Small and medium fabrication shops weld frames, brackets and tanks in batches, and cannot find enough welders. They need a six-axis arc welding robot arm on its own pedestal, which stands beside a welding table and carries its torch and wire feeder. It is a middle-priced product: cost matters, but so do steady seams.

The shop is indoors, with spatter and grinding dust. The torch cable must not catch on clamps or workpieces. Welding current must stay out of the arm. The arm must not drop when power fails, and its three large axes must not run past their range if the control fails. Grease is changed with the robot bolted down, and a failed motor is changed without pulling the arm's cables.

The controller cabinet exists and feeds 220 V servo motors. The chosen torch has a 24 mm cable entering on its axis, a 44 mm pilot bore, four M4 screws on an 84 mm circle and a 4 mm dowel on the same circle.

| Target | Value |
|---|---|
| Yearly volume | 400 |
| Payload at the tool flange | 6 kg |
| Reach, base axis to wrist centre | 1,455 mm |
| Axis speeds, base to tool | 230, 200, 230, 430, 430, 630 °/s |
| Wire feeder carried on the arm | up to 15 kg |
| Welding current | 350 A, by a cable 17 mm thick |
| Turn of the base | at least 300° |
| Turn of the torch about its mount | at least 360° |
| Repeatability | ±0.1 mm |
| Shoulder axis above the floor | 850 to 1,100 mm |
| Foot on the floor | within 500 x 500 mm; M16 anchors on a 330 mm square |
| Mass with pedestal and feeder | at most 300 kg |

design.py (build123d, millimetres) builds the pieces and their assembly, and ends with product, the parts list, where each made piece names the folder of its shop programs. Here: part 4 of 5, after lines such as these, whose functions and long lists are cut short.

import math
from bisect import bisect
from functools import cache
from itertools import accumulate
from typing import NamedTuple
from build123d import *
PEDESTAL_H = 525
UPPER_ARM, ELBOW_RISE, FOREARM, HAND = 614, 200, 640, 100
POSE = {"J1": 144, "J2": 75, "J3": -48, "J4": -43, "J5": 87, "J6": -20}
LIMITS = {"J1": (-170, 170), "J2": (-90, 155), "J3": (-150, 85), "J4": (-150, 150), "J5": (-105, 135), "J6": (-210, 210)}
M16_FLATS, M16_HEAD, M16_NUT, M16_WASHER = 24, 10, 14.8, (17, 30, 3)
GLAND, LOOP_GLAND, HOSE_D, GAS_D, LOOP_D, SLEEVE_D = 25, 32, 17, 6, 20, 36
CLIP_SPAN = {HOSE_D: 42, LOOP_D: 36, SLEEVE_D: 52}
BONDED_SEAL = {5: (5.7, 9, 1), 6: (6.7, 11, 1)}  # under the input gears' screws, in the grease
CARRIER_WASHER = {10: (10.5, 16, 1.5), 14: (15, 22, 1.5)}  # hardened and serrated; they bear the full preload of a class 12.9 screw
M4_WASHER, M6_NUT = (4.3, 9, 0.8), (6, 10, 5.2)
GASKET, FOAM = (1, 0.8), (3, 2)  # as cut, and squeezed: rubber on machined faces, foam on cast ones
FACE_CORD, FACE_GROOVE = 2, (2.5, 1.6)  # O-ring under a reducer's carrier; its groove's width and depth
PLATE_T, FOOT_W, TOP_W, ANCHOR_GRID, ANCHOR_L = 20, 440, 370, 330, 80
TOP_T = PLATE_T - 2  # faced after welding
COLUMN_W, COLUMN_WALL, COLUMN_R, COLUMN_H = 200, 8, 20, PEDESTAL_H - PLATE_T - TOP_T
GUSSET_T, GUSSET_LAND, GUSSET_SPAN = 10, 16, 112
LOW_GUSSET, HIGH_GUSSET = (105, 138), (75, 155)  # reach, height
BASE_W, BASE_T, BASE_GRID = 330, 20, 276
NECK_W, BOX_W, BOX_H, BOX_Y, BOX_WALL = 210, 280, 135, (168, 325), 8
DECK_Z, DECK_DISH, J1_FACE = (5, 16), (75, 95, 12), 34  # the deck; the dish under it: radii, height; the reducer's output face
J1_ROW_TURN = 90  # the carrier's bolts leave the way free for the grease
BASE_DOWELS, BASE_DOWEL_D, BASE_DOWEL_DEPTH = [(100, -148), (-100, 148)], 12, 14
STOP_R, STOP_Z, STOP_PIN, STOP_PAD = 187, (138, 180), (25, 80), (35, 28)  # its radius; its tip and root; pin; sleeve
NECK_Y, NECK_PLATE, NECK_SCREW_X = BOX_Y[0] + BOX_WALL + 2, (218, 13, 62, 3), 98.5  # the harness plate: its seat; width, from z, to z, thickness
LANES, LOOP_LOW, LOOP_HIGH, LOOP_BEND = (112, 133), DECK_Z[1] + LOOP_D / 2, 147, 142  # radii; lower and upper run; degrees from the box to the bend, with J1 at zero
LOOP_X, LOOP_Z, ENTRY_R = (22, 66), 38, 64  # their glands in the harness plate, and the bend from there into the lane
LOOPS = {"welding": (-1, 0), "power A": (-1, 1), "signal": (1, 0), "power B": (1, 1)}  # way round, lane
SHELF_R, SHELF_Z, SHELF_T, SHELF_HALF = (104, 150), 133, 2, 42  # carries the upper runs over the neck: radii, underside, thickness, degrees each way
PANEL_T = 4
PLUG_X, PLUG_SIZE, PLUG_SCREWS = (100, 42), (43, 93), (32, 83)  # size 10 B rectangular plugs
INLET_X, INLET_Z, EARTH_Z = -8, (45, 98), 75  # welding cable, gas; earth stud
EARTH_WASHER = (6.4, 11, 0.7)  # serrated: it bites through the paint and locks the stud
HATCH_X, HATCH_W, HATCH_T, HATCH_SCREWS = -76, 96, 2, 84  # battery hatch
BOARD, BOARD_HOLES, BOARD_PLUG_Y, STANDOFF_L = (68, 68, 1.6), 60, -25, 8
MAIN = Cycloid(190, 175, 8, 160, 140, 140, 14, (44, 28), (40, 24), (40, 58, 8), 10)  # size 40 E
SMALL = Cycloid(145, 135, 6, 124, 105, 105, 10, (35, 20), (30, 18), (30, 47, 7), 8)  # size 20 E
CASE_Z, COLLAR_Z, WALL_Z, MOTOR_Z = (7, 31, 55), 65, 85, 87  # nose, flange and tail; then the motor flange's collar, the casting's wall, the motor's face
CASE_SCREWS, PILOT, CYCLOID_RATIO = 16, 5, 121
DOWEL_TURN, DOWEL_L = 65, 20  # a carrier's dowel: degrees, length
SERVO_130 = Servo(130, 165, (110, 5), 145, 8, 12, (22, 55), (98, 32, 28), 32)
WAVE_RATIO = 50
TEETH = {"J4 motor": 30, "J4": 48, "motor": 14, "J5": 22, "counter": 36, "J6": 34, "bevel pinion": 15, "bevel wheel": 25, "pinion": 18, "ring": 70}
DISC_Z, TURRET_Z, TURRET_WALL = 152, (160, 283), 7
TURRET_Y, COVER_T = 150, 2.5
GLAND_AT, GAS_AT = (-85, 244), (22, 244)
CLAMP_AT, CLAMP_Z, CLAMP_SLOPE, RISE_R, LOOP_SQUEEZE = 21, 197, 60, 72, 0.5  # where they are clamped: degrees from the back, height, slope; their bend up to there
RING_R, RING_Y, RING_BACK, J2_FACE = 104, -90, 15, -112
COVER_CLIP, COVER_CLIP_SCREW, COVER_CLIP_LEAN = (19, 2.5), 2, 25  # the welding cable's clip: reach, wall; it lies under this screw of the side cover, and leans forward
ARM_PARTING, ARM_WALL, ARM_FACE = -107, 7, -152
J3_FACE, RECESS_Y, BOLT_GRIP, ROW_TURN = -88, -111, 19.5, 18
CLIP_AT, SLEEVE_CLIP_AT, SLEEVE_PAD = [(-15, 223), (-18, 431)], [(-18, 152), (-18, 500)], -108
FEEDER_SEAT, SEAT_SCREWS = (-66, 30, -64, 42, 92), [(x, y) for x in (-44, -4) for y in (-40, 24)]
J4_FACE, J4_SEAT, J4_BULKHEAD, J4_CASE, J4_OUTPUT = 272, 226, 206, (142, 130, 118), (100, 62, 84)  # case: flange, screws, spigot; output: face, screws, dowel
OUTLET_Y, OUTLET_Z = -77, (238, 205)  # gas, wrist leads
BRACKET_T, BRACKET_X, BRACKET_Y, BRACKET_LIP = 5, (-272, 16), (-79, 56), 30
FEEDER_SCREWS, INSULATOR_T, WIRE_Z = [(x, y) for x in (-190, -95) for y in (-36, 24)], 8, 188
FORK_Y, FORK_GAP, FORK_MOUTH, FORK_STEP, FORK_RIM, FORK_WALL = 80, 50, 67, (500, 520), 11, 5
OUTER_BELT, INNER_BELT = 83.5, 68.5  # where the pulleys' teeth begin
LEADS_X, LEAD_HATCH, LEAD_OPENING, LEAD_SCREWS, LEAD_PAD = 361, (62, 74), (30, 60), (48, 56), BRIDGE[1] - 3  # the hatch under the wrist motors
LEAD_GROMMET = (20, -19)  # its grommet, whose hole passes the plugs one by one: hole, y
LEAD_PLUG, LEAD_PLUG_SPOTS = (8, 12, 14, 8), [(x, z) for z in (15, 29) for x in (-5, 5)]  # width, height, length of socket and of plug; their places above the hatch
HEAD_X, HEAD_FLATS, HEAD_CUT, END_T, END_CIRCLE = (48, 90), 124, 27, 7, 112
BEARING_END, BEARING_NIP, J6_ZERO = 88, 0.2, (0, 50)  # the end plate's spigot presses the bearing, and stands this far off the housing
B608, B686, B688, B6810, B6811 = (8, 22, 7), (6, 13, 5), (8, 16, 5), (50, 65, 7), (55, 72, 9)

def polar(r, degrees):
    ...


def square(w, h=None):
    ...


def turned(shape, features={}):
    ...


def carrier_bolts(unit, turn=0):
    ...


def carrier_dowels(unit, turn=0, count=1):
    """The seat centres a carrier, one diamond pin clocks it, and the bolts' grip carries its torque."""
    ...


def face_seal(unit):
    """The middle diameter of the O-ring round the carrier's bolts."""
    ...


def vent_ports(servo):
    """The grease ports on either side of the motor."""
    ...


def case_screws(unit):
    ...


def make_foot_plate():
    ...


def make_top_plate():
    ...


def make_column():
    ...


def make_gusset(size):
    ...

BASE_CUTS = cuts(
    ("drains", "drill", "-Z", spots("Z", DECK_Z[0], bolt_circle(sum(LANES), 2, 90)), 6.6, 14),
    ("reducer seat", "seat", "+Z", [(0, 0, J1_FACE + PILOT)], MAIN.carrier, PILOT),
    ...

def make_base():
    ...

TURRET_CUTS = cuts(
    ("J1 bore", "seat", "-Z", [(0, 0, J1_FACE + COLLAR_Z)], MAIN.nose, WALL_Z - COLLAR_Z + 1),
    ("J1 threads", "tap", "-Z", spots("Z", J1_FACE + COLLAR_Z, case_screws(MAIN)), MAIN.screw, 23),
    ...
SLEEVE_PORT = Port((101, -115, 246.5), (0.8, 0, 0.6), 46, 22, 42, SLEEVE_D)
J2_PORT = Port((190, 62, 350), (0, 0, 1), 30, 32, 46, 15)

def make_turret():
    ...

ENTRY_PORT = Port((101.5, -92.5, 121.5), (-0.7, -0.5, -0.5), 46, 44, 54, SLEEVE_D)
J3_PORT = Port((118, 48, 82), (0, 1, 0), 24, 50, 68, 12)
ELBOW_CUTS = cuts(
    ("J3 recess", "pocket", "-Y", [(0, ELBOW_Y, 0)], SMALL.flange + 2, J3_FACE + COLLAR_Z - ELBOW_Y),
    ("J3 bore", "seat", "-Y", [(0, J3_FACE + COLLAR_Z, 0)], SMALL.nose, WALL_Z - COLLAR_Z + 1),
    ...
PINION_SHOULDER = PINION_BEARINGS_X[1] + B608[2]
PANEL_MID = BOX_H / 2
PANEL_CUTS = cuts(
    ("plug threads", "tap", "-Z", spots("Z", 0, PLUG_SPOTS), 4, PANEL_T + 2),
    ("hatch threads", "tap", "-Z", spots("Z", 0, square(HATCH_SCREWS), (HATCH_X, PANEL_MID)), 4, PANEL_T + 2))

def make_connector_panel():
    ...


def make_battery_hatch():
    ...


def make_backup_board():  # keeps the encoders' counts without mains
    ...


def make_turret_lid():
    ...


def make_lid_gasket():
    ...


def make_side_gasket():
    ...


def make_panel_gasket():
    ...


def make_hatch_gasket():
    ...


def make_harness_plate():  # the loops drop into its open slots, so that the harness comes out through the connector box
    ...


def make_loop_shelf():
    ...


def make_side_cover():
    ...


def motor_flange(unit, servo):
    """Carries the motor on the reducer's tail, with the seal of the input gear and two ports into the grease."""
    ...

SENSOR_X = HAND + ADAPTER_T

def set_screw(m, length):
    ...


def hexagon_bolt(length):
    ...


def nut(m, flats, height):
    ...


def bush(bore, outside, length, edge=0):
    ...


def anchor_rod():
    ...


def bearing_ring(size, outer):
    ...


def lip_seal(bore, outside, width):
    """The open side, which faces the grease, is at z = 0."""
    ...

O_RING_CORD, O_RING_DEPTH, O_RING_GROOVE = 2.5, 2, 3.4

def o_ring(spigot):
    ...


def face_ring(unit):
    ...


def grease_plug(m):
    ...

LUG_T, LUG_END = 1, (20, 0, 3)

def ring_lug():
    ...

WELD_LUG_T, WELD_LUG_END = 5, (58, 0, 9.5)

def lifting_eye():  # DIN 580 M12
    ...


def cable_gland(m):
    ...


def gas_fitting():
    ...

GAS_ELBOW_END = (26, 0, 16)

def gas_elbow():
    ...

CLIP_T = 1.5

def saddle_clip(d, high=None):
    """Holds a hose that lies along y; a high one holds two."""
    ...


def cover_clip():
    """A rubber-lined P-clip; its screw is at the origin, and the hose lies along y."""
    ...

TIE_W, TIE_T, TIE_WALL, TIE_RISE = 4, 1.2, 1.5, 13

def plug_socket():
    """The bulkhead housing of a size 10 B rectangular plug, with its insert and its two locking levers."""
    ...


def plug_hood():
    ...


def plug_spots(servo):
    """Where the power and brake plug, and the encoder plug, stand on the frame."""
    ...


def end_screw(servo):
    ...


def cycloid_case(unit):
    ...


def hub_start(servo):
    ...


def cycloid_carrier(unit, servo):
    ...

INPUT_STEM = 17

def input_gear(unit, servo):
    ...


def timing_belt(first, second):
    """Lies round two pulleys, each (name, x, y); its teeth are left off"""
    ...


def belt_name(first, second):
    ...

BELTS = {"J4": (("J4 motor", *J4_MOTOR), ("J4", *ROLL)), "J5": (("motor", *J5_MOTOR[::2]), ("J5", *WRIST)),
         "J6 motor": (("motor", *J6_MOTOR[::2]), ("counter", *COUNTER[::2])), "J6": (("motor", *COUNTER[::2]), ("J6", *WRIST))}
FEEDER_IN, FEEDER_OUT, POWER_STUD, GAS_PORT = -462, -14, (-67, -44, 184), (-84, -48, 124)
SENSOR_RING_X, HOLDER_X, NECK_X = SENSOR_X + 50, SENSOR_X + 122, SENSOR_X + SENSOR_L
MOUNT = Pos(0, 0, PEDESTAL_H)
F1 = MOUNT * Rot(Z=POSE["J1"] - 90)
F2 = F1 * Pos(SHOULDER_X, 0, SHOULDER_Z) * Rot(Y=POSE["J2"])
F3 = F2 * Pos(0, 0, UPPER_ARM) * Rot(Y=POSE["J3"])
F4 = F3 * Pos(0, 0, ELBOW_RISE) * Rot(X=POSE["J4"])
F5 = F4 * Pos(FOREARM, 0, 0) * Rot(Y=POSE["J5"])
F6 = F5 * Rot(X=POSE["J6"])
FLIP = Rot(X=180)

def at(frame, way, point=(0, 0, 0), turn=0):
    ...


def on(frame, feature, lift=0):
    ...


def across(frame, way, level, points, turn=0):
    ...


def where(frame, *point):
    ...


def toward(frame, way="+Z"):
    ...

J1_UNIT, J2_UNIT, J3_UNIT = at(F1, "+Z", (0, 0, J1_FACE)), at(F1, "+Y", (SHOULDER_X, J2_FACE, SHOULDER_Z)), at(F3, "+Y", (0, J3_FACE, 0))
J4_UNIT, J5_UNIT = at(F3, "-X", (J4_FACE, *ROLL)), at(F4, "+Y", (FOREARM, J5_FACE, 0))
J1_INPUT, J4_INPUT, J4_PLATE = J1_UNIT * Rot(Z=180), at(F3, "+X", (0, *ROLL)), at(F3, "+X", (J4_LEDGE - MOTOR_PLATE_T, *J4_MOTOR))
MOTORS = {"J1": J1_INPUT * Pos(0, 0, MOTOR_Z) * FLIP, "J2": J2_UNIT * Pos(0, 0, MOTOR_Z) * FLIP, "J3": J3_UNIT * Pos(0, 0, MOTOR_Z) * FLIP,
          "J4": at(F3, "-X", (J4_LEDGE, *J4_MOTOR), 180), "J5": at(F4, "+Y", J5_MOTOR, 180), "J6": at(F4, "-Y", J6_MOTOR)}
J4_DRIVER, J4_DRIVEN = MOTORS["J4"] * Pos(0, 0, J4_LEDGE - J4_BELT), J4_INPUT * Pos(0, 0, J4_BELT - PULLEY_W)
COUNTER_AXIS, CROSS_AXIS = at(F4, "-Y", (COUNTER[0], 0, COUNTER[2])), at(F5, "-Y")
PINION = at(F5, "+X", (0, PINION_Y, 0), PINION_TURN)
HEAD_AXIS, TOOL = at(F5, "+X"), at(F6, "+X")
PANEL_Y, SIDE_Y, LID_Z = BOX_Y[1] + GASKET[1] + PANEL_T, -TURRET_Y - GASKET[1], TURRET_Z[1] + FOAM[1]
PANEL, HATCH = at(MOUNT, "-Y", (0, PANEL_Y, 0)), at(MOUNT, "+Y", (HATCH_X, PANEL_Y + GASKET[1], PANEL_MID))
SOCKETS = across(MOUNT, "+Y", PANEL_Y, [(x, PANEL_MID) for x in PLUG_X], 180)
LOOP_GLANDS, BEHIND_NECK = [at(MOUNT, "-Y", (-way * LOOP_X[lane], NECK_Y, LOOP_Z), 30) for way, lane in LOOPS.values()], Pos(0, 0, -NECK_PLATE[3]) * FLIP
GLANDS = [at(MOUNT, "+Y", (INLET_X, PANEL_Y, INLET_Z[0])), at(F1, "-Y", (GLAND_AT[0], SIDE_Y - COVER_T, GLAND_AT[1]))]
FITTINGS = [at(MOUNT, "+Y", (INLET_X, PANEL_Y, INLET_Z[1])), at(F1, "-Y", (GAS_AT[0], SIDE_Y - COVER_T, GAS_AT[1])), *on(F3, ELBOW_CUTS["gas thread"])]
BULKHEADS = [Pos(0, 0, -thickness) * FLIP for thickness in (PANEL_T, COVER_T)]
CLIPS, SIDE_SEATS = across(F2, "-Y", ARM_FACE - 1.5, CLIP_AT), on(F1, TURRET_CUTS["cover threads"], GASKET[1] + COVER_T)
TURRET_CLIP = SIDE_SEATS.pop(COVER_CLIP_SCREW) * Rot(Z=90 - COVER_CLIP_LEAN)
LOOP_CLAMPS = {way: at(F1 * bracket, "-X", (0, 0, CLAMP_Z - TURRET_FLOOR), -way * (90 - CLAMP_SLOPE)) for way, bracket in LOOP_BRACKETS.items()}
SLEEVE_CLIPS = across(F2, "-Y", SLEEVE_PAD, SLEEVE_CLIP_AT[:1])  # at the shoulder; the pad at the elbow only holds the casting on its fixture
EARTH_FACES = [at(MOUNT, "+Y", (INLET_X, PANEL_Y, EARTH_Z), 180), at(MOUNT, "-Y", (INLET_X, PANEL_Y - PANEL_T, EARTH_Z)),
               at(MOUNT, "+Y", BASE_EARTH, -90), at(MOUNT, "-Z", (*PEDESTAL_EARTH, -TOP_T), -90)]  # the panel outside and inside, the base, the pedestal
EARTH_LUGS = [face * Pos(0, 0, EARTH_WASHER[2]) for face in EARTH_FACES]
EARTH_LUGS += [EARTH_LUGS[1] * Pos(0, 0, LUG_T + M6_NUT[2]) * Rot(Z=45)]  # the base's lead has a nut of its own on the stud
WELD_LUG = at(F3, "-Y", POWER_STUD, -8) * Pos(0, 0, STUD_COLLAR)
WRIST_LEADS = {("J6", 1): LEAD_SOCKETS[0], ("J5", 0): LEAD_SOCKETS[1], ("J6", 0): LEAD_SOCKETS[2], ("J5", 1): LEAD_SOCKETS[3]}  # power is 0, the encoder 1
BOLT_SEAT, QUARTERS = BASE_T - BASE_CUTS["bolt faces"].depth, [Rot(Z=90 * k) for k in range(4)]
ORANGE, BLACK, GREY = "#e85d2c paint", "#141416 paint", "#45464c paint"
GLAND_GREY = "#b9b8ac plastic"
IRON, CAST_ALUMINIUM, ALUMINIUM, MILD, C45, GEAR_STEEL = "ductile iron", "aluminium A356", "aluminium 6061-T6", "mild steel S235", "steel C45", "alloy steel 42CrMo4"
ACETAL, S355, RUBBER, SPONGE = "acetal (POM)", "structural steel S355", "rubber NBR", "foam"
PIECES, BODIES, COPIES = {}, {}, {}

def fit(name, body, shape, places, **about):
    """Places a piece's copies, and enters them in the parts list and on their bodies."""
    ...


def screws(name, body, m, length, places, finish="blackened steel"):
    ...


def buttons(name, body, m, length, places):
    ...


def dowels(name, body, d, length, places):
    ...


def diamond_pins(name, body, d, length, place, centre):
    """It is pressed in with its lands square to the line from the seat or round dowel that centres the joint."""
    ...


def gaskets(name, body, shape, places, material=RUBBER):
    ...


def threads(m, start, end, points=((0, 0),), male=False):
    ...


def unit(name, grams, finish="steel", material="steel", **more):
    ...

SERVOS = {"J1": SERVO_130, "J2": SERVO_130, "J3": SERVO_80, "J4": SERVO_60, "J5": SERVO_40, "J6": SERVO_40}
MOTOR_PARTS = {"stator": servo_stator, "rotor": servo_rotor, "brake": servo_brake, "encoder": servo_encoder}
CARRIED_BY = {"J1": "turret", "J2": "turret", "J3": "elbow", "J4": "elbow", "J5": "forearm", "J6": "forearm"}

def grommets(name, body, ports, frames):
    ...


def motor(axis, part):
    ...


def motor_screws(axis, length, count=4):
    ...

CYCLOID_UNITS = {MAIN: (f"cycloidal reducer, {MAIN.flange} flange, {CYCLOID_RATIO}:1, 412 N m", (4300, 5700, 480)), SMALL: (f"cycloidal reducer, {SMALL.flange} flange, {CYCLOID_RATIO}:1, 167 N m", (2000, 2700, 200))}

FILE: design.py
CYCLOIDS = {"J1": (MAIN, J1_UNIT, J1_INPUT, at(MOUNT, "+Z", (0, 0, J1_FACE), J1_ROW_TURN), "pedestal"),
            "J2": (MAIN, J2_UNIT, J2_UNIT, at(F2, "+Y", (0, J2_FACE, 0), -ROW_TURN), "upper arm"),
            "J3": (SMALL, J3_UNIT, J3_UNIT, at(F2, "+Y", (0, J3_FACE, UPPER_ARM)), "upper arm")}
CARRIER_GRIP = {"J1": J1_FACE - BASE_CUTS["carrier holes"].spots[0][2], "J2": BOLT_GRIP, "J3": BOLT_GRIP}

def cycloid(axis, part):
    """A main joint's reducer, and what is fitted round it."""
    size, case, gear, carrier, output = CYCLOIDS[axis]
    (bought, grams), servo, name, body = CYCLOID_UNITS[size], SERVOS[axis], f"{axis} {part}", CARRIED_BY[axis]
    if part == "reducer case":
        return fit(name, body, cycloid_case(size), case, **unit(bought, grams[0]))
    if part == "reducer carrier":
        return fit(name, output, cycloid_carrier(size, servo), carrier, **unit(bought, grams[1], threads=threads(size.bolt, 0, 23, carrier_bolts(size))))
    if part == "input gear":
        return fit(name, f"{axis} rotor", input_gear(size, servo), gear, **unit(bought, grams[2]))
    m, gear_end = end_screw(servo), gear * Pos(0, 0, hub_start(servo) - INPUT_STEM) * FLIP
    if part == "gear seal":
        return bonded_seals(name, f"{axis} rotor", m, gear_end)
    if part == "gear screw":
        return screws(name, f"{axis} rotor", m, 40, gear_end * Pos(0, 0, BONDED_SEAL[m][2]))
    bolt_seats = across(carrier, "-Z", -CARRIER_GRIP[axis], carrier_bolts(size))
    washer = CARRIER_WASHER[size.bolt]
    ring = bush(*washer)
    if part == "carrier washer":
        return fit(name, output, ring, bolt_seats, **unit("hardened serrated washer {}x{}x{}".format(*washer), round(0.0078 * ring.volume, 1), "blackened steel"))
    if part == "carrier screw":  # flange sealant round the screws and the dowel keeps the grease out of their holes
        return screws(name, output, size.bolt, 40, [seat * Pos(0, 0, washer[2]) for seat in bolt_seats])
    if part == "carrier dowel":
        (x, y), side = carrier_dowels(size)[0], 1 if axis == "J1" else -1
        return diamond_pins(name, output, size.dowel, DOWEL_L, carrier * Pos(x, side * y), carrier)
    if part == "face ring":
        return fit(name, output, face_ring(size), carrier * Pos(0, 0, FACE_CORD / 2 - FACE_GROOVE[1]), bought=f"ORING {face_seal(size) - FACE_CORD}x{FACE_CORD}", material="rubber NBR")
    if part == "grease plug":
        return grease_plugs(name, body, 8, across(case, "+Z", MOTOR_Z, vent_ports(servo)))
    if part == "case screw":
        return screws(name, body, size.screw, 50, across(case, "-Z", CASE_Z[1], case_screws(size)))
    if part == "O-ring":
        return o_rings(name, body, size.tail, case * Pos(0, 0, CASE_Z[2] + 5))
    return seals(name, body, size.seal, case * Pos(0, 0, COLLAR_Z + 0.5))


def bonded_seals(name, body, m, places):
    washer = bush(*BONDED_SEAL[m])
    return fit(name, body, washer, places, **unit("bonded seal washer {}x{}x{}".format(*BONDED_SEAL[m]), round(0.007 * washer.volume, 1), "zinc steel"))


def grease_plugs(name, body, m, places):
    return fit(name, body, grease_plug(m), places, **unit(f"socket screw plug M{m} with sealing collar", m - 3, "zinc steel", threads=threads(m, 0, -min(m, 8), male=True)))


def clip_ears(d, clips, level=CLIP_T):
    return [clip * Pos(s * CLIP_SPAN[d] / 2, 0, level) for clip in clips for s in (1, -1)]


def clip_screws(name, body, d, clips, length=10):
    return screws(name, body, 6, length, clip_ears(d, clips), "zinc steel")


def o_rings(name, body, spigot, place):
    return fit(name, body, o_ring(spigot), place, bought=f"ORING {spigot - 2 * O_RING_DEPTH}x{O_RING_CORD}", material="rubber NBR")


def seals(name, body, size, place):
    return fit(name, body, lip_seal(*size), place, **unit("radial shaft seal {}x{}x{} NBR".format(*size), round(size[1] * size[2] / 20), "black rubber", "rubber NBR"))


BEARINGS = {B608: {"bought": "BEARING 608"}, B686: {"bought": "BEARING 686"}, B688: {"bought": "BEARING 688"}, B6810: unit("ball bearing 6810-2RS 50x65x7", 26), B6811: unit("ball bearing 6811-2RS 55x72x9", 41)}


def rings(name, body, size, frame, levels, sealed=False):
    about = unit("ball bearing 608-2RS 8x22x7", 9 if "outer" in name else 3.5) if sealed else BEARINGS[size]
    return fit(name, body, bearing_ring(size, "outer" in name), [frame * Pos(0, 0, z) for z in levels], **about)


def belts(name, body, place):
    pair = BELTS[name.removesuffix(" belt")]
    return fit(name, body, timing_belt(*pair), place, **unit(belt_name(*pair), 18, "black rubber", "rubber CR"))


J4_REDUCER, J5_REDUCER = f"large-bore strain wave reducer size 32, {WAVE_RATIO}:1, 43 N m", f"strain wave reducer size 17, {WAVE_RATIO}:1, with input shaft"
FEEDER, TORCH = "four-roll MIG feeder 24 V 90 W with gas valve", "air-cooled 350 A through-arm MIG torch with shock sensor"
ROLLER_BEARING = "crossed roller bearing RB6013 60x90x13"
POWER_PLUG = "modular rectangular connector size 10 B, coded, 6 poles 40 A, 8 poles 16 A and 17 poles 10 A"
SIGNAL_PLUG = "modular rectangular connector size 10 B, coded, 51 poles 10 A"
MOTOR_LEAD, ENCODER_LEAD = "coded latching wire-to-wire connector, 6 poles 250 V 5 A", "coded latching wire-to-wire connector, 10 poles 50 V 2 A"
BEVEL_SET = "lapped bevel gear set module 1.25, 15:25, case-hardened"


# ================================================================ how it holds together and moves
def copies(*names):
    return [copy for name in names for copy in COPIES if name in (copy, copy.rpartition("-")[0])]


def joins():
    kinds = {
        "weld": [("Column", "Foot plate"), ("Column", "Top plate"), ("Low gusset", "Column"), ("Low gusset", "Foot plate"), ("High gusset", "Column"), ("High gusset", "Top plate")],
        "glue": [("Guide tube", "Forearm"), ("Side panel", "Near cover"), ("Warning plate-1", "Turret"), ("Warning plate-2", "Belt hatch"), ("Pinion bearing outer ring", "Wrist housing"), ("J5 bearing outer ring", "Forearm")],
        "snap": [("Motor lead socket", "Plug bracket"), ("Encoder lead socket", "Plug bracket")],
        # Round dowels, standoffs, seals and end caps are sold oversize, and drawn at their nominal size
        "press": [("Base dowel", "Top plate"), ("Standoff", "Battery hatch"), ("Rear dowel", "Elbow housing"), ("Rear diamond pin", "Elbow housing"), ("Tool dowel", "Tool flange"),
                  ("J1 carrier dowel", "Base"), ("J2 carrier dowel", "Upper arm"), ("J3 carrier dowel", "Upper arm"), ("Gear dowel", "Ring gear"), ("Sensor dowel", "Torch adapter"), ("Root dowel", "Forearm"),
                  ("Stop pad", "Stop pin"), ("Tube bush", "Rear plate"), ("Sleeve grommet-1", "Turret"), ("Sleeve grommet-2", "Elbow housing"),
                  ("J2 grommet", "Turret"), ("J3 grommet", "Elbow housing"), ("Lead grommet", "Lead hatch"), ("Lead tie", "Feeder bracket"),
                  ("J1 input seal", "Main motor flange-1"), ("J2 input seal", "Main motor flange-2"), ("J3 input seal", "Elbow motor flange"),
                  ("J4 bearing inner ring", "J4 shaft"), ("J5 bearing inner ring", "Trunnion"), ("Bevel bearing outer ring", "Trunnion"),
                  ("Counter bearing outer ring", "Counter pulley"), ("Stub bearing outer ring", "Counter pulley"), ("Wheel pin", "Pinion shaft"), ("Wheel pin", "Bevel wheel"),
                  ("Cable grommet-1", "Guide tube"), ("Cable grommet-2", "Guide tube"), ("Cable grommet-3", "Ring gear"),
                  ("End cap", "Wrist housing"), ("Sleeve seal", "Wrist housing"), ("Flange seal", "End plate")]}
    return [[copy, copies(other)[0], kind] for kind, pairs in kinds.items() for name, other in pairs for copy in copies(name)]


AXES = {"J1": ("pedestal", "turret", F1), "J2": ("turret", "upper arm", at(F2, "+Y")), "J3": ("upper arm", "elbow", at(F3, "+Y")),
        "J4": ("elbow", "forearm", at(F4, "+X", (J4_FACE, 0, 0))), "J5": ("forearm", "wrist", at(F5, "+Y")), "J6": ("wrist", "flange", TOOL * Pos(0, 0, BEARING_END))}
SHAFTS = {**{f"{axis} rotor": (CARRIED_BY[axis], MOTORS[axis] * FLIP) for axis in ("J1", "J2", "J3", "J4", "J6")}, "J5 rotor": ("forearm", MOTORS["J5"]),
          "J4 input": ("elbow", J4_DRIVEN), "J5 input": ("forearm", J5_UNIT), "J6 countershaft": ("forearm", at(COUNTER_AXIS, "-Z", (0, 0, INNER_BELT))),
          "J6 input": ("wrist", at(CROSS_AXIS, "-Z", (0, 0, FORK_Y))), "J6 pinion": ("wrist", PINION * Pos(0, 0, PINION_SHOULDER))}
RATINGS = {"J1": (412, 1029, 230), "J2": (412, 1029, 200), "J3": (167, 412, 230), "J4": (35, 92, 430), "J5": (17, 44, 430), "J6": (10, 30, 630)}  # N m rated, peak; degrees a second


def joints():
    hinge = lambda name, base, body, frame: {"name": name, "type": "hinge", "on": base, "moves": body, "at": where(frame), "axis": toward(frame)}
    return [*({**hinge(axis, *link), "range": [limit - POSE[axis] for limit in LIMITS[axis]]} for axis, link in AXES.items()),
            *(hinge(name, base, name, frame) for name, (base, frame) in SHAFTS.items())]


def couples():
    stage = lambda follows, drive, first, second, **how: {"follows": follows, "drive": drive, "between": copies(first, second), **how}
    return [*(stage(f"{axis} rotor", axis, f"{axis} input gear", f"{axis} reducer carrier", ratio=sign * CYCLOID_RATIO, unit=True) for axis, sign in (("J1", -1), ("J2", 1), ("J3", -1))),
            *(stage(f"{axis} input", axis, f"{axis} wave generator", f"{axis} reducer output", ratio=-WAVE_RATIO, unit=True) for axis in ("J4", "J5")),
            stage("J4 rotor", "J4 input", "J4 motor pulley", "J4 pulley", belt="J4 belt-1"),
            stage("J5 rotor", "J5 input", "Wrist motor pulley-1", "J5 pulley", belt="J5 belt-1"),
            stage("J6 pinion", "J6", "Pinion shaft", "Ring gear", ratio=-TEETH["ring"] / TEETH["pinion"]),
            stage("J6 input", "J6 pinion", "Bevel pinion", "Bevel wheel", ratio=TEETH["bevel wheel"] / TEETH["bevel pinion"]),
            stage("J6 countershaft", "J6 input", "Counter pulley", "J6 pulley", belt="J6 belt-1"),
            stage("J6 rotor", "J6 countershaft", "Wrist motor pulley-2", "Counter pulley", belt="J6 motor belt-1")]


SHOW = [{"move": {"J2": -35, "J3": 10, "J5": -40}, "seconds": 1},
        {"move": {"J1": -120, "J2": -45, "J3": 35, "J4": 43, "J5": -25, "J6": 20}, "seconds": 1.5},
        {"move": {"J1": -95, "J2": -20, "J3": 10, "J4": 110, "J5": -15, "J6": 190}, "seconds": 1.5, "steady": True},
        {"move": {"J1": 0, "J2": -30, "J3": 5, "J4": 0, "J5": -35, "J6": 0}, "seconds": 1.5},
        {"move": {"J2": 0, "J3": 0, "J5": 0}, "seconds": 0.8}]


# ================================================================ order of assembly
def put(*names, way=None, travel=None):
    """Brings copies in from the side that way points to; screws, nuts and rings come along their own axis."""
    steps = {}
    for copy in copies(*names):
        place, shape = COPIES[copy]
        steps.setdefault(tuple(way or toward(place)), []).append(copy)
    return [{"put": together, "from": list(side), "travel": travel or math.ceil(shape.bounding_box(optimal=False).size.Z) + 8} for side, together in steps.items()]


def slide_in(name, drop):
    """Brings each copy in from the side, and then along its own axis."""
    return [{"put": [copy], "path": [[drop * v for v in toward(place)], [math.copysign(150, place.position.X), 0, 0]]} for copy in copies(name) for place in COPIES[copy][:1]]


def first(*names):
    return [{"put": copies(*names)}]


def bench(name, way, travel, *steps, lift=0):
    """A group that is built aside, and then fitted; with a lift it comes in so much higher, and is lowered."""
    way_in = {"path": [[0, 0, lift], [travel * v for v in way]]} if lift else {"from": way, "travel": travel}
    return [{"group": name, "steps": sum(steps, [])}, {"put": [f"@{name}"], **way_in}]


def motor_parts(axis):
    return first(*(f"{axis} {part}" for part in MOTOR_PARTS))


def main_reducer(axis, flange):
    out = toward(CYCLOIDS[axis][1], "-Z")
    return [*bench(f"{axis} flange", out, 90, first(flange), put(f"{axis} input seal", way=out, travel=25)),
            *bench(f"{axis} reducer", out, 90, first(f"{axis} reducer case", f"{axis} reducer carrier"), stretch(f"{axis} O-ring")),
            *put(f"{axis} case screw"), *put(f"{axis} grease plug")]


def main_motor(axis, travel):
    return [*bench(f"{axis} motor", toward(MOTORS[axis], "-Z"), travel, motor_parts(axis), put(f"{axis} input gear", way=toward(MOTORS[axis]), travel=60), put(f"{axis} gear seal"), put(f"{axis} gear screw")),
            *put(f"{axis} motor screw")]


def belt_motor(axis, plate, pulley, travel):
    out = toward(MOTORS[axis])
    return [*bench(f"{axis} motor", out, travel, motor_parts(axis), put(plate, way=out, travel=40), put(f"{axis} motor screw"),
                   put(pulley, way=out, travel=30), put(pulley.replace("pulley", "pulley screw"), travel=25)), *put(f"{axis} plate screw")]


def stretch(name):
    return [{"put": copies(name), "in_place": "wound"}]


def bearing(name, k, way, travel):
    return put(f"{name} outer ring-{k}", f"{name} inner ring-{k}", way=way, travel=travel)


def order():
    up, down, back = toward(MOUNT), toward(MOUNT, "-Z"), toward(MOUNT, "+Y")
    near, far, ahead, behind = toward(F2, "-Y"), toward(F2, "+Y"), toward(F3, "+X"), toward(F3, "-X")
    left, right, out, inward = toward(F4, "-Y"), toward(F4, "+Y"), toward(F5, "+X"), toward(F5, "-X")
    return sum([
        first("Foot plate"), put("Column", travel=20), put("Low gusset", way=up, travel=20), put("Top plate"), *(put(gusset, way=toward(COPIES[gusset][0], "+X"), travel=130) for gusset in copies("High gusset")),
        put("Earth washer-4"), put("Earth lug-4"), put("Earth screw-2"), put("Anchor rod"), slide_in("Anchor washer", 70), slide_in("Anchor nut", 70), put("Base dowel"),
        bench("base and turret", up, 40, first("Turret"), main_reducer("J1", "Main motor flange-1"),
              bench("stop pin", down, 50, first("Stop pin"), put("Stop pad", way=down)), put("Stop screw", travel=20), put("Sleeve grommet-1", "J2 grommet", travel=14),
              bench("base", down, 140, first("Base"), put("J1 face ring"), put("J1 carrier dowel", way=up), put("Loop shelf", travel=30), put("Shelf screw", travel=25)),
              put("J1 carrier washer"), put("J1 carrier screw")),
        slide_in("Base washer", 10), slide_in("Base bolt", 70), slide_in("Base nut", 30), put("Drain plug"), main_motor("J1", 250),
        main_reducer("J2", "Main motor flange-2"), main_motor("J2", 130),
        bench("upper arm", near, 40, first("Upper arm"), put("J2 face ring", "J3 face ring"), put("J2 carrier dowel", "J3 carrier dowel"), put("Buffer-1", "Buffer-2"), put("J2 buffer screw")),
        put("J2 carrier washer", travel=25), put("J2 carrier screw"), put("Hub plug"),
        bench("elbow", far, 40, first("Elbow housing"), put("Buffer-3"), put("J3 buffer screw"), put("Sleeve grommet-2", "J3 grommet", travel=14), main_reducer("J3", "Elbow motor flange"), main_motor("J3", 110),
              bench("J4 reducer", ahead, 250, first("J4 reducer case", "J4 reducer output", "J4 wave generator"), stretch("J4 O-ring"), put("J4 shaft", way=behind, travel=15),
                    put("J4 shaft screw"), put("Key-1"), put("J4 pulley", way=behind, travel=40), put("J4 pulley screw"), bearing("J4 bearing", 1, behind, 15)), put("J4 case screw"),
              belt_motor("J4", "J4 motor plate", "J4 motor pulley", 170), stretch("J4 belt"), put("Rear dowel", "Rear diamond pin"),
              bench("rear plate", behind, 20, first("Rear plate"), put("Tube bush", way=behind)), put("Rear plate screw"),
              put("Belt gasket", way=behind), put("Belt hatch", way=behind), put("Belt hatch screw"), put("Warning plate-2"), put("Split gland", "Gas fitting-2")),
        put("J3 carrier washer", travel=25), put("J3 carrier screw"),
        bench("forearm", ahead, 260, first("Forearm"), put("Guide tube", way=behind, travel=30), put("Root dowel"), put("Fork plug")), put("Root washer"), put("Root screw"), put("Cable grommet-1", "Cable grommet-2"),
        bench("wrist housing", out, 110, first("Wrist housing"), put("Sleeve seal", way=out, travel=45), put("Wrist plug")),
        bench("J5 reducer", right, 60, first("J5 reducer case", "J5 reducer output", "J5 wave generator"), stretch("J5 O-ring")), put("J5 case screw"), put("J5 output screw", travel=130),
        bench("pinion shaft", inward, 110, first("Pinion shaft"), put("Bevel shim-3", way=inward, travel=55), bearing("Pinion bearing", 2, inward, 55), put("Bearing spacer", way=inward, travel=50),
              bearing("Pinion bearing", 1, inward, 30), put("Bevel shim-2", way=inward, travel=25), put("Bevel wheel", way=inward, travel=25), put("Wheel pin")), put("End cap"),
        bench("trunnion", left, 35, first("Trunnion"), bearing("J5 bearing", 1, right, 22), bearing("Bevel bearing", 2, left, 12), put("Bevel spacer", way=right, travel=16),
              bearing("Bevel bearing", 1, right, 12), bench("bevel pinion", right, 45, first("Bevel pinion"), put("Bevel shim-1", way=left, travel=45))), put("Trunnion screw"),
        # The winding screw is turned in until the two gears' teeth are in line. With the flange home, a key through the tool thread backs it out tight against the flange.
        bench("tool flange", out, 50, first("Tool flange"), bearing("J6 bearing", 1, inward, 22),
              bench("ring gear", inward, 12, first("Ring gear"), put("Gear dowel"), put("Scissor spring", way=inward, travel=20), put("Scissor gear", way=inward, travel=20), put("Snap ring", way=inward, travel=15), put("Winding screw")),
              put("Ring gear screw"), put("Cable grommet-3")),
        bench("end plate", out, 20, first("End plate"), put("Flange seal", way=inward)), put("End plate screw"),
        belt_motor("J5", "Wrist motor plate-1", "Wrist motor pulley-1", 130), put("Key-2"), put("J5 pulley", way=right), put("Wrist pulley screw-1"), stretch("J5 belt"),
        put("Countershaft seat"), put("Seat washer"), put("Seat screw"),
        bench("counter pulley", left, 30, first("Counter pulley"), bearing("Stub bearing", 1, left, 12), bearing("Counter bearing", 1, right, 10)), put("Counter screw", travel=30),
        put("Key-3"), put("J6 pulley", way=left), put("Wrist pulley screw-2"), belt_motor("J6", "Wrist motor plate-2", "Wrist motor pulley-2", 140), stretch("J6 motor belt"), stretch("J6 belt"),
        put("Lead gasket", way=toward(F4, "-Z")),
        bench("lead hatch", toward(F4, "-Z"), 50, first("Lead hatch"), put("Plug bracket"), put("Connector screw"), put("Connector nut"), put("Motor lead socket", "Encoder lead socket"),
              put("Motor lead plug", "Encoder lead plug", way=left, travel=12), put("Lead grommet")), put("Lead hatch screw"),
        put("Fork gasket-1", way=right, travel=25), put("Fork gasket-2", way=left, travel=25),
        put("Far cover", way=right, travel=30), put("Far cover screw", travel=35), put("Near cover", way=left, travel=30), put("Near cover screw", travel=35), put("Side panel"),
        bench("harness plate", back, 190, first("Harness plate"), put("Loop gland"), put("Loop gland nut"), lift=32), put("Harness plate screw"),
        put("Earth washer-3", travel=35), put("Earth lug-3", travel=35), put("Earth screw-1", travel=45), put("Panel gasket", way=back),
        bench("connector panel", back, 30, first("Connector panel"), put("Plug socket", "Signal socket"), put("Socket screw"), put("Cable gland-1", "Gas fitting-1"), put("Gland nut-1", "Fitting nut-1"),
              put("Earth washer-1", "Earth washer-2"), put("Earth lug-1", "Earth lug-2"), put("Earth stud"), put("Earth nut-1"), put("Earth lug-5"), put("Earth nut-2")), put("Panel screw"),
        put("Hatch gasket"), bench("hatch", back, 40, first("Battery hatch"), put("Standoff", way=back), put("Backup board"), put("Board screw")), put("Hatch screw"), put("Plug hood", "Signal hood", travel=20),
        put("Side gasket"), bench("side cover", toward(F1, "-Y"), 25, first("Side cover"), put("Cable gland-2", "Gas elbow"), put("Gland nut-2", "Fitting nut-2")), put("Side cover screw"), put("Cover clip"), put("Cover clip screw"),
        *(bench(f"loop bracket {k}", up, 125, first(f"Loop bracket-{k}"), put(f"Harness clamp-{k}"), put(f"Clamp screw-{2 * k - 1}", f"Clamp screw-{2 * k}", travel=50), put(f"Clamp nut-{2 * k - 1}", f"Clamp nut-{2 * k}")) for k in (1, 2)),
        put("Loop bracket screw", travel=130), put("Lid gasket"), put("Turret lid"), put("Lid screw"), put("Warning plate-1"), put("Lifting eye", travel=30), put("Hose clip"), put("Clip screw"),
        put("Sleeve clamp", travel=60), put("Sleeve screw", travel=60),
        put("Feeder bracket", travel=20), put("Bracket screw"), put("Feeder insulator"),
        put("Feeder frame", "Feeder drive", "Feeder knob", "Feeder lid", "Feeder motor", "Feeder inlet", "Feeder stud", way=toward(F3), travel=40), put("Feeder washer"), put("Feeder steel washer"), put("Feeder screw"),
        put("Welding lug"), put("Lug nut"), put("Lead tie", way=toward(F3, "-Z"), travel=25),
        put("Tool dowel"), bench("adapter", out, 20, first("Torch adapter"), put("Adapter insert"), put("Sensor dowel")), put("Adapter washer", travel=20), put("Adapter screw", travel=30),
        put("Sensor flange", "Sensor body", "Sensor ring", "Torch holder", "Torch neck", "Gas nozzle", "Contact tip", way=out, travel=20), put("Sensor screw", travel=20)], [])


# ================================================================ cables
FRAMES = {"pedestal": MOUNT, "turret": F1, "upper arm": F2, "elbow": F3, "forearm": F4, "wrist": F5, "flange": F6}
EARTH_GREEN = "#6f9a2a plastic"


def run(body, *points):
    return [[body, where(FRAMES[body], *point)] for point in points]


def cable(d, *runs, finish="black rubber"):
    return {"d": d, "finish": finish, "through": sum(runs, [])}


# J1's loops stand upright, and each rolls by half of J1's turn on a radius of 60. Every lead runs in a greased, resin-coated spring-steel sleeve, 20 with a bore of 18,
# which is gripped by a gland below and a clamp above, and carries its upper run from the bend to the shelf. The sleeves hold:
#   welding: the welding cable (17). power A: J1, J3, J5, J6 and the arm's earth (9, 7, 4.5, 4.5, 4; 58 % of the bore).
#   signal: six encoders and the shock sensor (6, 6, 5, 5, 4.5, 4.5, 3; 53 %). power B: J2, J4, the feeder and the gas hose (9, 6, 6, 6; 58 %).
def evenly(a, b, count):
    return [a + (b - a) * k / count for k in range(count + 1)]


def rolling_loop(name):
    """From the harness plate into its lane, round the reducer and back, and up through the turret's window to its clamp."""
    way, lane = LOOPS[name]
    r, x, bend = LANES[lane], LOOP_X[lane], (LOOP_HIGH - LOOP_LOW) / 2
    along = lambda length: math.degrees(length / r)
    entry = math.degrees(math.acos((x + ENTRY_R) / (r + ENTRY_R)))
    centre = Vector(polar(r + ENTRY_R, entry))
    into_lane = [(-way * (centre.X - u), centre.Y - v, LOOP_LOW + (LOOP_Z - LOOP_LOW) * math.cos(k * math.pi / 8) ** 2) for k, (u, v) in enumerate(polar(ENTRY_R, a) for a in evenly(0, entry, 3))]
    low_end, high_end = LOOP_BEND + way * POSE["J1"] / 2, LOOP_BEND - way * POSE["J1"] / 2
    lower = [(*polar(r, 90 + way * a), LOOP_LOW) for a in evenly(90 - entry, low_end - 8, math.ceil((low_end + entry - 98) / 16))[1:]]
    turn = [(*polar(r, 90 + way * (low_end + along(u))), LOOP_LOW + bend + v) for u, v in (polar(bend, a) for a in evenly(-75, 75, 5))]
    reach, drop = polar(RISE_R, CLAMP_SLOPE - 90)
    foot = CLAMP_AT + along(reach + (CLAMP_Z - LOOP_HIGH - RISE_R - drop) / math.tan(math.radians(CLAMP_SLOPE)))
    upper = [(*polar(r, 180 + way * a), LOOP_HIGH) for a in evenly(high_end - 8, foot, math.ceil((high_end - 8 - foot) / 16))]
    rise = [(*polar(r, 180 + way * (foot - along(u))), LOOP_HIGH + RISE_R + v) for u, v in (polar(RISE_R, a) for a in evenly(-90, CLAMP_SLOPE - 90, 3)[1:-1])]
    clamp = [["turret", where(LOOP_CLAMPS[way], 0, y, (3 * LOOP_D / 2 - LOOP_SQUEEZE, LOOP_D / 2)[lane])] for y in (8, -12)]
    return run("pedestal", (-way * x, NECK_Y + 14, LOOP_Z), (-way * x, NECK_Y - 6, LOOP_Z), *into_lane, *lower, *turn) + run("turret", *upper, *rise) + clamp


def plug(axis, which, side=1):
    x, y, z = plug_spots(SERVOS[axis])[which]
    return [[CARRIED_BY[axis], where(MOTORS[axis], x, side * y, z)]]


HANGING = [(88, 455, -137), (92, 480, -255), (92, 523, -355), (88, 609, -462), (40, 720, 11 - PEDESTAL_H), (-30, 850, 11 - PEDESTAL_H), (-110, 1080, 11 - PEDESTAL_H)]
LIP_LEAD, LIP_TIES = (BRACKET_Y[0] - 3 - TIE_WALL, FEEDER_SEAT[4] + BRACKET_T - BRACKET_LIP + TIE_RISE), (-120, -165, -225)  # the feeder's lead lies along its bracket's lip: y, z; its ties

def cables():
    """Leads that are bundled share one middle line"""
    insert = lambda k, z=PANEL_MID: (PLUG_X[k], PANEL_Y - 14, z)
    power_a = run("pedestal", insert(0), (92, 274, 60), (75, 234, 46)) + rolling_loop("power A")
    power_b = run("pedestal", insert(0), (74, 272, 70), (16, 258, 72), (-40, 237, 52)) + rolling_loop("power B")
    signal = run("pedestal", insert(1), (28, 272, 60), (-6, 236, 51)) + rolling_loop("signal")
    # The sleeve bows out in front of the shoulder's hub, and swings across its face as the arm rises: 480 long, where the way across the face is 390 at most.
    # From its clamp to the elbow's grommet it is free for 670, and the slack for J3 lies in a bow inside the hollow arm.
    sleeve = (run("turret", (64, -113, 219), SLEEVE_PORT.at, (114, -117, 256), (134, -140, 272), (152, -192, 292), (178, -252, 316), (214, -270, 356))
              + run("upper arm", (66, -246, 72), (32, -198, 92), (4, -152, 108), (-14, -129, 130), *((x, SLEEVE_PAD - SLEEVE_D / 2, z) for x, z in (SLEEVE_CLIP_AT[0], (-27, 200), (-54, 270), (-62, 350), (-34, 430), SLEEVE_CLIP_AT[1])), (-18, -144, 578), (-10, -166, 660))
              + run("elbow", (50, -160, 76), (80, -112, 105), ENTRY_PORT.at, (122, -78, 136)))
    to_sleeve = run("turret", (-20, -102, 198), (24, -108, 202)) + sleeve
    up_a = power_a + run("turret", (-134, 13, 236), (-139, -29, 246), (-130, -72, 233), (-99, -98, 213), (-59, -103, 200)) + to_sleeve
    turn_b = run("turret", (-126, -44, 230), (-115, -67, 244))
    up_b = power_b + turn_b + run("turret", (-92, -92, 230), (-60, -100, 208)) + to_sleeve
    up_signal = signal + run("turret", (-107, -37, 226), (-98, -56, 239), (-80, -80, 232), (-54, -95, 213)) + to_sleeve
    to_shoulder = run("turret", (-30, 102, 216), (20, 94, 222), (80, 78, 232), (148, 58, 260), (186, 61, 305), J2_PORT.at, (202, 62, 371), (250, 62, 378))
    to_j3 = run("elbow", (138, -56, 138), (134, -32, 108), (120, -8, 85), J3_PORT.at, (112, 74, 62))
    to_gland = run("elbow", (146, -64, 156), (150, -68, 184), (128, OUTLET_Y, 203), (95, OUTLET_Y, OUTLET_Z[1]), (62, OUTLET_Y, OUTLET_Z[1]))
    through_j4 = run("elbow", (16, -70, 208), (-2, -42, 213), (6, -12, 214), (30, -3, 215), (70, 0, 215)) + run("forearm", (250, 0, 15), (300, 0, 16))
    to_hatch = run("forearm", (324, -9, 14), (LEADS_X - 12, LEAD_GROMMET[1], 19), (LEADS_X, LEAD_GROMMET[1], LEAD_PAD - 6))
    lead = lambda key, z, below=0: [["forearm", where(WRIST_LEADS[key], 0, below, z)]]
    plug_end, socket_end = -LEAD_PLUG[2] / 2 - LEAD_PLUG[3], LEAD_PLUG[2] / 2
    flying = {("J6", 1): [(352, 28, 59)], ("J5", 0): [(369, 25, 61)], ("J6", 0): [(355, 33, 85), (354, 26, 100), (351, -5, 97)], ("J5", 1): [(368, 34, 86), (371, 27, 101), (373, -10, 98)]}
    torch_cable = [(316, -6), (398, 6), (494, 45), (563, 64), (618, 44)]
    floor = lambda aside: run("pedestal", *((x + aside, y, z) for x, y, z in HANGING))
    lug = lambda k: [["pedestal", where(EARTH_LUGS[k], *LUG_END)]]
    return [
        *(cable(d, run("pedestal", (x, PANEL_Y + 64, PANEL_MID - 54), (x + lean, PANEL_Y + 80, -45)), floor(aside)) for d, x, lean, aside in zip((20, 16), PLUG_X, (0, 16), (18, 0))),
        # The welding cable leaves its lug toward the forearm, and so crosses the upper arm's plane ahead of all that the arm sweeps.
        cable(HOSE_D, floor(-17)[::-1], run("pedestal", (INLET_X + 40, 440, -50), (INLET_X + 8, 408, 20), (INLET_X, PANEL_Y + 24, INLET_Z[0]), (INLET_X, PANEL_Y - 10, INLET_Z[0]), (-1, 278, 41), (13, 236, 37)), rolling_loop("welding"),
              run("turret", (-109, 7, 236), (-105, -31, 252), (-97, -70, 254), (-89, -106, 249), (GLAND_AT[0], 9 - TURRET_Y, GLAND_AT[1]), (GLAND_AT[0], -TURRET_Y - 26, GLAND_AT[1]), (-75, -207, 253), (-50, -226, 278), (-21, -217, 303), (11, -184, 310)),
              [["turret", where(TURRET_CLIP, COVER_CLIP[0], 0, COVER_CLIP[1] + HOSE_D / 2)]], run("turret", (75, -168, 277), (167, -200, 252), (228, -193, 272), (275, -184, 324)),
              run("upper arm", (88, -178, 115), (12, -169, 158), *((x, ARM_FACE - 1.5 - HOSE_D / 2, z + along) for x, z in CLIP_AT for along in (-7, 7)), (0, -175, 533), (19, -186, 628)),
              run("elbow", (50, -195, 59), (55, -163, 114), (50, -115, 145), (28, -79, 167)), [["elbow", where(WELD_LUG, *WELD_LUG_END)]]),
        cable(GAS_D, floor(-29)[::-1], run("pedestal", (INLET_X + 4, 450, 10), (INLET_X, 406, INLET_Z[1] - 12), (INLET_X, PANEL_Y + 30, INLET_Z[1]))),
        cable(GAS_D, run("pedestal", (INLET_X, PANEL_Y - 10, INLET_Z[1]), (-22, 274, 86), (-47, 239, 54)), rolling_loop("power B"), turn_b,
              run("turret", (-96, -92, 232), (-66, -112, 226), (-24, -108, 236), (10, -114, 243), (GAS_AT[0], -TURRET_Y + 7, GAS_AT[1]))),
        cable(GAS_D, [["turret", where(FITTINGS[1], *GAS_ELBOW_END)]], run("turret", (76, -165, 244), (108, -158, 251), (136, -166, 274)), sleeve[4:], run("elbow", (150, -62, 160), (158, -66, 204), (134, OUTLET_Y, 235), (105, OUTLET_Y, OUTLET_Z[0]))),
        cable(GAS_D, run("elbow", (65, OUTLET_Y, OUTLET_Z[0]), (25, -72, 250), (-4, -96, 258), (7, -122, 232), (35, -107, 204), (40, -76, 181), (17, -58, 148), (-19, -68, 134), (-58, -82, 128), (-80, -68, 125), GAS_PORT), finish="#2a7fa8 plastic"),
        cable(9, power_a, run("turret", (-147, 32, 243), (-187, 14, 249), (-194, -13, 214), (-155, -13, 191), (-110, 0, 199)), plug("J1", 0)),
        cable(6, signal, run("turret", (-126, -24, 220), (-146, -13, 231), (-148, -2, 251), (-131, 2, 264)), plug("J1", 1)),
        cable(9, power_b, run("turret", (-145, -27, 236), (-171, -1, 259), (-179, 50, 258), (-144, 88, 232), (-88, 101, 217)), to_shoulder, run("turret", (300, 56, 404), (304, 53, 442)), plug("J2", 0)),
        cable(6, signal, run("turret", (-117, -15, 225), (-123, 18, 232), (-110, 56, 229), (-77, 88, 221)), to_shoulder, run("turret", (294, 96, 404), (296, 117, 442)), plug("J2", 1)),
        cable(7, up_a, to_j3, run("elbow", (96, 72, 14)), plug("J3", 0)),
        cable(5, up_signal, to_j3, run("elbow", (98, 116, 18)), plug("J3", 1)),
        cable(6, up_b, run("elbow", (140, -48, 146), (140, 0, 140), (132, 32, 156)), plug("J4", 0)),
        cable(5, up_signal, run("elbow", (146, -52, 148), (172, -4, 140), (182, 32, 156)), plug("J4", 1)),
        *(cable(4.5, (up_a, up_signal)[key[1]], to_gland, through_j4, to_hatch, lead(key, plug_end - 9, 4), lead(key, plug_end)) for key in WRIST_LEADS),
        *(cable(4.5, lead(key, socket_end), run("forearm", *way), plug(*key, 1 if len(way) == 1 else -1)) for key, way in flying.items()),
        cable(12, through_j4[-2:], to_hatch, finish="#77797a fabric"),  # a glass-fibre sleeve keeps spatter off the wrist motors' leads
        *(cable(LOOP_D, rolling_loop(name), finish="steel") for name in LOOPS),
        cable(6, up_b, to_gland, run("elbow", (34, -67, 190), (15, -62, 158), (-18, -76, 126), (-63, -84, 102), *((x, *LIP_LEAD) for x in LIP_TIES), (-256, -82, 96), (-258, -56, 116), (-234, -38, 118), (-212, -36, 118))),
        cable(3, up_signal, to_gland, through_j4, run("forearm", *((x, 16, z) for x, z in torch_cable[1:])), run("wrist", (10, 16, 0), (HEAD_X[0], 16, 0)), run("flange", (SENSOR_X, 16, 0))),
        cable(4, run("pedestal", insert(1), (22, 284, 70), (-18, 272, 60), (HATCH_X + 16, 284, 50), (HATCH_X, 314, PANEL_MID + BOARD_PLUG_Y))),
        cable(5, floor(-35)[::-1], run("pedestal", (-20, 430, -10), (-52, 376, 56), (-46, 340, EARTH_Z)), lug(0), finish=EARTH_GREEN),
        cable(5, run("pedestal", insert(0, 92), (92, 279, 90), (56, 270, 86), (30, 294, 80), (21, 313, 76)), lug(1), finish=EARTH_GREEN),
        cable(5, lug(4), run("pedestal", (18, 308, 101), (50, 296, 100), (70, 298, 72)), lug(2), finish=EARTH_GREEN),
        cable(5, floor(-41)[::-1], run("pedestal", (74, 420, -84), (132, 296, -24)), lug(3), finish=EARTH_GREEN),
        cable(4, up_a[:11 - len(sleeve)], [["upper arm", where(SLEEVE_CLIPS[0], CLIP_SPAN[SLEEVE_D] / 2, -6, CLIP_T + 2)]], finish=EARTH_GREEN),
        cable(SLEEVE_D, sleeve, finish="#77797a fabric"),
        cable(24, run("elbow", (FEEDER_OUT, 0, WIRE_Z), (34, 0, 194), (90, 0, 194)), run("forearm", (250, 0, -6), *((x, 0, z) for x, z in torch_cable)),
              run("wrist", (10, 0, 0), (HEAD_X[0], 0, 0), (HAND, 0, 0)), run("flange", (SENSOR_RING_X - 20, 0, 0)), finish="#27394a rubber"),
        cable(12, run("elbow", (FEEDER_IN, 0, WIRE_Z), (-603, 0, 196), (-731, 0, 192), (-888, 0, 165), (-996, 0, 131), (-1094, 0, 81)), finish="#c8202a plastic")]


if __name__ == "__main__":
    assembly = Compound(children=[
        *fit("Foot plate", "pedestal", make_foot_plate(), Pos(), material=MILD, finish=BLACK),  # Foot plate
        *fit("Column", "pedestal", make_column(), Pos(0, 0, PLATE_T), material=MILD, finish=BLACK),  # Column
        *fit("Top plate", "pedestal", make_top_plate(), Pos(0, 0, PEDESTAL_H - TOP_T), material=MILD, finish=BLACK),  # Top plate
        *fit("Low gusset", "pedestal", make_gusset(LOW_GUSSET), [at(side, "-Y", (COLUMN_W / 2, (way * GUSSET_SPAN + GUSSET_T) / 2, PLATE_T)) for side in QUARTERS for way in (1, -1)], material=MILD, finish=BLACK),  # Low gusset
        *fit("High gusset", "pedestal", make_gusset(HIGH_GUSSET), [at(side, "+Y", (COLUMN_W / 2, -GUSSET_T / 2, PEDESTAL_H - TOP_T)) for side in QUARTERS], material=MILD, finish=BLACK),  # High gusset
        *fit("Anchor rod", "pedestal", anchor_rod(), across(Pos(), "+Z", ANCHOR_L, square(ANCHOR_GRID)), bought=f"ROD M16x{ANCHOR_L}", finish="zinc steel"),  # Anchor rod
        *fit("Anchor washer", "pedestal", bush(*M16_WASHER), across(Pos(), "+Z", PLATE_T, square(ANCHOR_GRID)), bought="ISO7089 M16", finish="zinc steel"),  # Anchor washer
        *fit("Anchor nut", "pedestal", nut(16, M16_FLATS, M16_NUT), across(Pos(), "+Z", PLATE_T + M16_WASHER[2], square(ANCHOR_GRID)), bought="ISO4032 M16", finish="zinc steel"),  # Anchor nut
        *dowels("Base dowel", "pedestal", BASE_DOWEL_D, 30, across(MOUNT, "+Z", -17, BASE_DOWELS)),  # Base dowel
        *fit("Base", "pedestal", make_base(), MOUNT, material=IRON, finish=ORANGE),  # Base
        *fit("Base washer", "pedestal", bush(*M16_WASHER), across(MOUNT, "+Z", BOLT_SEAT, square(BASE_GRID)), bought="ISO7089 M16", finish="blackened steel"),  # Base washer
        *fit("Base bolt", "pedestal", hexagon_bolt(60), across(MOUNT, "+Z", BOLT_SEAT + M16_WASHER[2], square(BASE_GRID)), bought="ISO4017 M16x60", finish="blackened steel"),  # Base bolt
        *fit("Base nut", "pedestal", nut(16, M16_FLATS, M16_NUT), across(MOUNT, "-Z", -TOP_T, square(BASE_GRID)), bought="ISO4032 M16", finish="blackened steel"),  # Base nut
        *grease_plugs("Drain plug", "pedestal", 10, on(MOUNT, BASE_CUTS["grease drain"])),  # Drain plug
        *fit("Loop shelf", "pedestal", make_loop_shelf(), MOUNT * Pos(0, 0, SHELF_Z), material=MILD, finish="zinc steel"),  # Loop shelf
        *buttons("Shelf screw", "pedestal", 4, 8, on(MOUNT, BASE_CUTS["shelf threads"], SHELF_T)),  # Shelf screw
        *fit("Harness plate", "pedestal", make_harness_plate(), at(MOUNT, "-Y", (0, NECK_Y + NECK_PLATE[3], 0)), material=MILD, finish="zinc steel"),  # Harness plate
        *screws("Harness plate screw", "pedestal", 5, 12, on(MOUNT, BASE_CUTS["plate threads"], NECK_PLATE[3]), "zinc steel"),  # Harness plate screw
        *fit("Loop gland", "pedestal", cable_gland(LOOP_GLAND), LOOP_GLANDS, **unit("cable gland M32x1.5, polyamide", 28, GLAND_GREY, "PA6", threads=threads(LOOP_GLAND, 0, -9, male=True))),  # Loop gland
        *fit("Loop gland nut", "pedestal", nut(LOOP_GLAND, 36, 4), [gland * BEHIND_NECK for gland in LOOP_GLANDS], **unit("lock nut M32x1.5", 10, "nickel", "brass", threads=threads(LOOP_GLAND, 0, 4))),  # Loop gland nut
        *gaskets("Panel gasket", "pedestal", make_panel_gasket(), at(MOUNT, "-Y", (0, BOX_Y[1] + GASKET[0], 0))),  # Panel gasket
        *fit("Connector panel", "pedestal", make_connector_panel(), PANEL, material=MILD, finish=GREY),  # Connector panel
        *buttons("Panel screw", "pedestal", 5, 12, on(MOUNT, BASE_CUTS["panel threads"], GASKET[1] + PANEL_T)),  # Panel screw
        *fit("Plug socket", "pedestal", plug_socket(), SOCKETS[0], **unit(POWER_PLUG, 190, "#9b9c94 paint", "aluminium")),  # Plug socket
        *fit("Signal socket", "pedestal", plug_socket(), SOCKETS[1], **unit(SIGNAL_PLUG, 190, "#9b9c94 paint", "aluminium")),  # Signal socket
        *fit("Plug hood", "pedestal", plug_hood(), SOCKETS[0], **unit(POWER_PLUG, 230, "#9b9c94 paint", "aluminium")),  # Plug hood
        *fit("Signal hood", "pedestal", plug_hood(), SOCKETS[1], **unit(SIGNAL_PLUG, 230, "#9b9c94 paint", "aluminium")),  # Signal hood
        *screws("Socket screw", "pedestal", 4, 8, on(PANEL, PANEL_CUTS["plug threads"], 4), "zinc steel"),  # Socket screw
        *fit("Earth washer", "pedestal", bush(*EARTH_WASHER), EARTH_FACES, **unit("serrated lock washer DIN 6798 A M6", 0.4, "zinc steel")),  # Earth washer
        *fit("Earth lug", "pedestal", ring_lug(), EARTH_LUGS, **unit("crimp ring terminal M6, 6 mm2", 3, "nickel", "copper")),  # Earth lug
        *screws("Earth stud", "pedestal", 6, 20, EARTH_LUGS[0] * Pos(0, 0, LUG_T), "zinc steel"),  # Earth stud
        *fit("Earth nut", "pedestal", nut(*M6_NUT), [EARTH_LUGS[k] * Pos(0, 0, LUG_T) for k in (1, 4)], bought="ISO4032 M6", finish="zinc steel"),  # Earth nut
        *screws("Earth screw", "pedestal", 6, 10, [lug * Pos(0, 0, LUG_T) for lug in EARTH_LUGS[2:4]], "zinc steel"),  # Earth screw
        *fit("Battery hatch", "pedestal", make_battery_hatch(), HATCH, material=MILD, finish=GREY),  # Battery hatch
        *gaskets("Hatch gasket", "pedestal", make_hatch_gasket(), HATCH * Pos(0, 0, -GASKET[1])),  # Hatch gasket
        *buttons("Hatch screw", "pedestal", 4, 8, on(PANEL, PANEL_CUTS["hatch threads"], GASKET[1] + HATCH_T)),  # Hatch screw
        *fit("Standoff", "pedestal", bush(3, 4.2, STANDOFF_L), across(HATCH, "-Z", HATCH_T, square(BOARD_HOLES)), bought=f"STANDOFF M3x{STANDOFF_L}"),  # Standoff
        *fit("Backup board", "pedestal", make_backup_board(), at(HATCH, "-Z", (0, 0, HATCH_T - STANDOFF_L)), material="FR4", finish="green plastic"),  # Backup board
        *buttons("Board screw", "pedestal", 3, 6, across(HATCH, "-Z", HATCH_T - STANDOFF_L - BOARD[2], square(BOARD_HOLES))),  # Board screw
        *fit("Cable gland", ["pedestal", "turret"], cable_gland(GLAND), GLANDS, **unit("cable gland M25x1.5, polyamide", 18, GLAND_GREY, "PA6", threads=threads(GLAND, 0, -9, male=True))),  # Cable gland
        *fit("Split gland", "elbow", cable_gland(GLAND), on(F3, ELBOW_CUTS["gland thread"]), **unit("split cable gland M25x1.5 for leads with plugs, polyamide", 20, GLAND_GREY, "PA6", threads=threads(GLAND, 0, -9, male=True))),  # Split gland
        *fit("Gland nut", ["pedestal", "turret"], nut(GLAND, 30, 4), [a * b for a, b in zip(GLANDS, BULKHEADS)], **unit("lock nut M25x1.5", 8, "nickel", "brass", threads=threads(GLAND, 0, 4))),  # Gland nut
        *fit("Gas fitting", ["pedestal", "elbow"], gas_fitting(), FITTINGS[::2], **unit(f"push-in bulkhead fitting M12 for {GAS_D} mm hose", 32, "brass", "brass", threads=threads(12, 0, -10, male=True))),  # Gas fitting
        *fit("Gas elbow", "turret", gas_elbow(), FITTINGS[1], **unit(f"push-in bulkhead elbow M12 for {GAS_D} mm hose", 40, "brass", "brass", threads=threads(12, 0, -10, male=True))),  # Gas elbow
        *fit("Fitting nut", ["pedestal", "turret"], nut(12, 18, 6), [a * b for a, b in zip(FITTINGS, BULKHEADS)], bought="ISO4035 M12"),  # Fitting nut
        *fit("Turret", "turret", make_turret(), F1, material=IRON, finish=ORANGE),  # Turret
        *dowels("Stop pin", "turret", *STOP_PIN, F1 * Pos(STOP_R, 0, STOP_Z[0])),  # Stop pin
        *fit("Stop pad", "turret", bush(STOP_PIN[0] - 0.4, *STOP_PAD, 0.5), F1 * Pos(STOP_R, 0, STOP_Z[0]), **unit("polyurethane sleeve 25x35x28, 95 Shore A", 16, "black rubber", "TPU")),  # Stop pad
        *fit("Stop screw", "turret", set_screw(8, 12), on(F1, TURRET_CUTS["stop thread"], STOP_PIN[0] / 2 + 12 - 25), bought="ISO4026 M8x12"),  # Stop screw
        *grommets("Sleeve grommet", ["turret", "elbow"], [SLEEVE_PORT, ENTRY_PORT], [F1, F3]),  # Sleeve grommet
        *grommets("J2 grommet", "turret", [J2_PORT], [F1]),  # J2 grommet
        *grommets("J3 grommet", "elbow", [J3_PORT], [F3]),  # J3 grommet
        *fit("Main motor flange", "turret", turned(*motor_flange(MAIN, SERVO_130)), [J1_UNIT, J2_UNIT], material=ALUMINIUM, finish="aluminium"),  # Main motor flange
        *cycloid("J1", "reducer case"),  # J1 reducer case
        *cycloid("J1", "reducer carrier"),  # J1 reducer carrier
        *cycloid("J1", "input gear"),  # J1 input gear
        *cycloid("J1", "gear seal"),  # J1 gear seal
        *cycloid("J1", "gear screw"),  # J1 gear screw
        *cycloid("J1", "case screw"),  # J1 case screw
        *cycloid("J1", "O-ring"),  # J1 O-ring
        *cycloid("J1", "input seal"),  # J1 input seal
        *cycloid("J1", "grease plug"),  # J1 grease plug
        *cycloid("J1", "face ring"),  # J1 face ring
        *cycloid("J1", "carrier dowel"),  # J1 carrier dowel
        *cycloid("J1", "carrier washer"),  # J1 carrier washer
        *cycloid("J1", "carrier screw"),  # J1 carrier screw
        *motor("J1", "stator"),  # J1 stator
        *motor("J1", "rotor"),  # J1 rotor
        *motor("J1", "brake"),  # J1 brake
        *motor("J1", "encoder"),  # J1 encoder
        *motor_screws("J1", 25),  # J1 motor screw
        *gaskets("Lid gasket", "turret", make_lid_gasket(), F1 * Pos(0, 0, TURRET_Z[1]), SPONGE),  # Lid gasket
        *fit("Turret lid", "turret", make_turret_lid(), F1 * Pos(0, 0, LID_Z), material=MILD, finish=GREY),  # Turret lid
        *buttons("Lid screw", "turret", 5, 12, on(F1, TURRET_CUTS["lid threads"], FOAM[1] + COVER_T)),  # Lid screw
        *gaskets("Side gasket", "turret", make_side_gasket(), at(F1, "-Y", (0, -TURRET_Y, 0))),  # Side gasket
        *fit("Side cover", "turret", make_side_cover(), at(F1, "-Y", (0, SIDE_Y, 0)), material=MILD, finish=GREY),  # Side cover
        *buttons("Side cover screw", "turret", 5, 12, SIDE_SEATS),  # Side cover screw
        *fit("Cover clip", "turret", cover_clip(), TURRET_CLIP, **unit("rubber-lined P-clip DIN 3016 for 17 mm hose", 10, "zinc steel")),  # Cover clip
        *buttons("Cover clip screw", "turret", 5, 16, TURRET_CLIP * Pos(0, 0, COVER_CLIP[1])),  # Cover clip screw
        *fit("Lifting eye", "turret", lifting_eye(), on(F1, TURRET_CUTS["eye threads"]), **unit("lifting eye bolt DIN 580 M12", 180, "zinc steel", threads=threads(12, 0, -20.5, male=True))),  # Lifting eye
        *fit("Hose clip", "upper arm", saddle_clip(HOSE_D), CLIPS, **unit("saddle clip for 17 mm hose", 14, "zinc steel")),  # Hose clip
        *clip_screws("Clip screw", "upper arm", HOSE_D, CLIPS),  # Clip screw
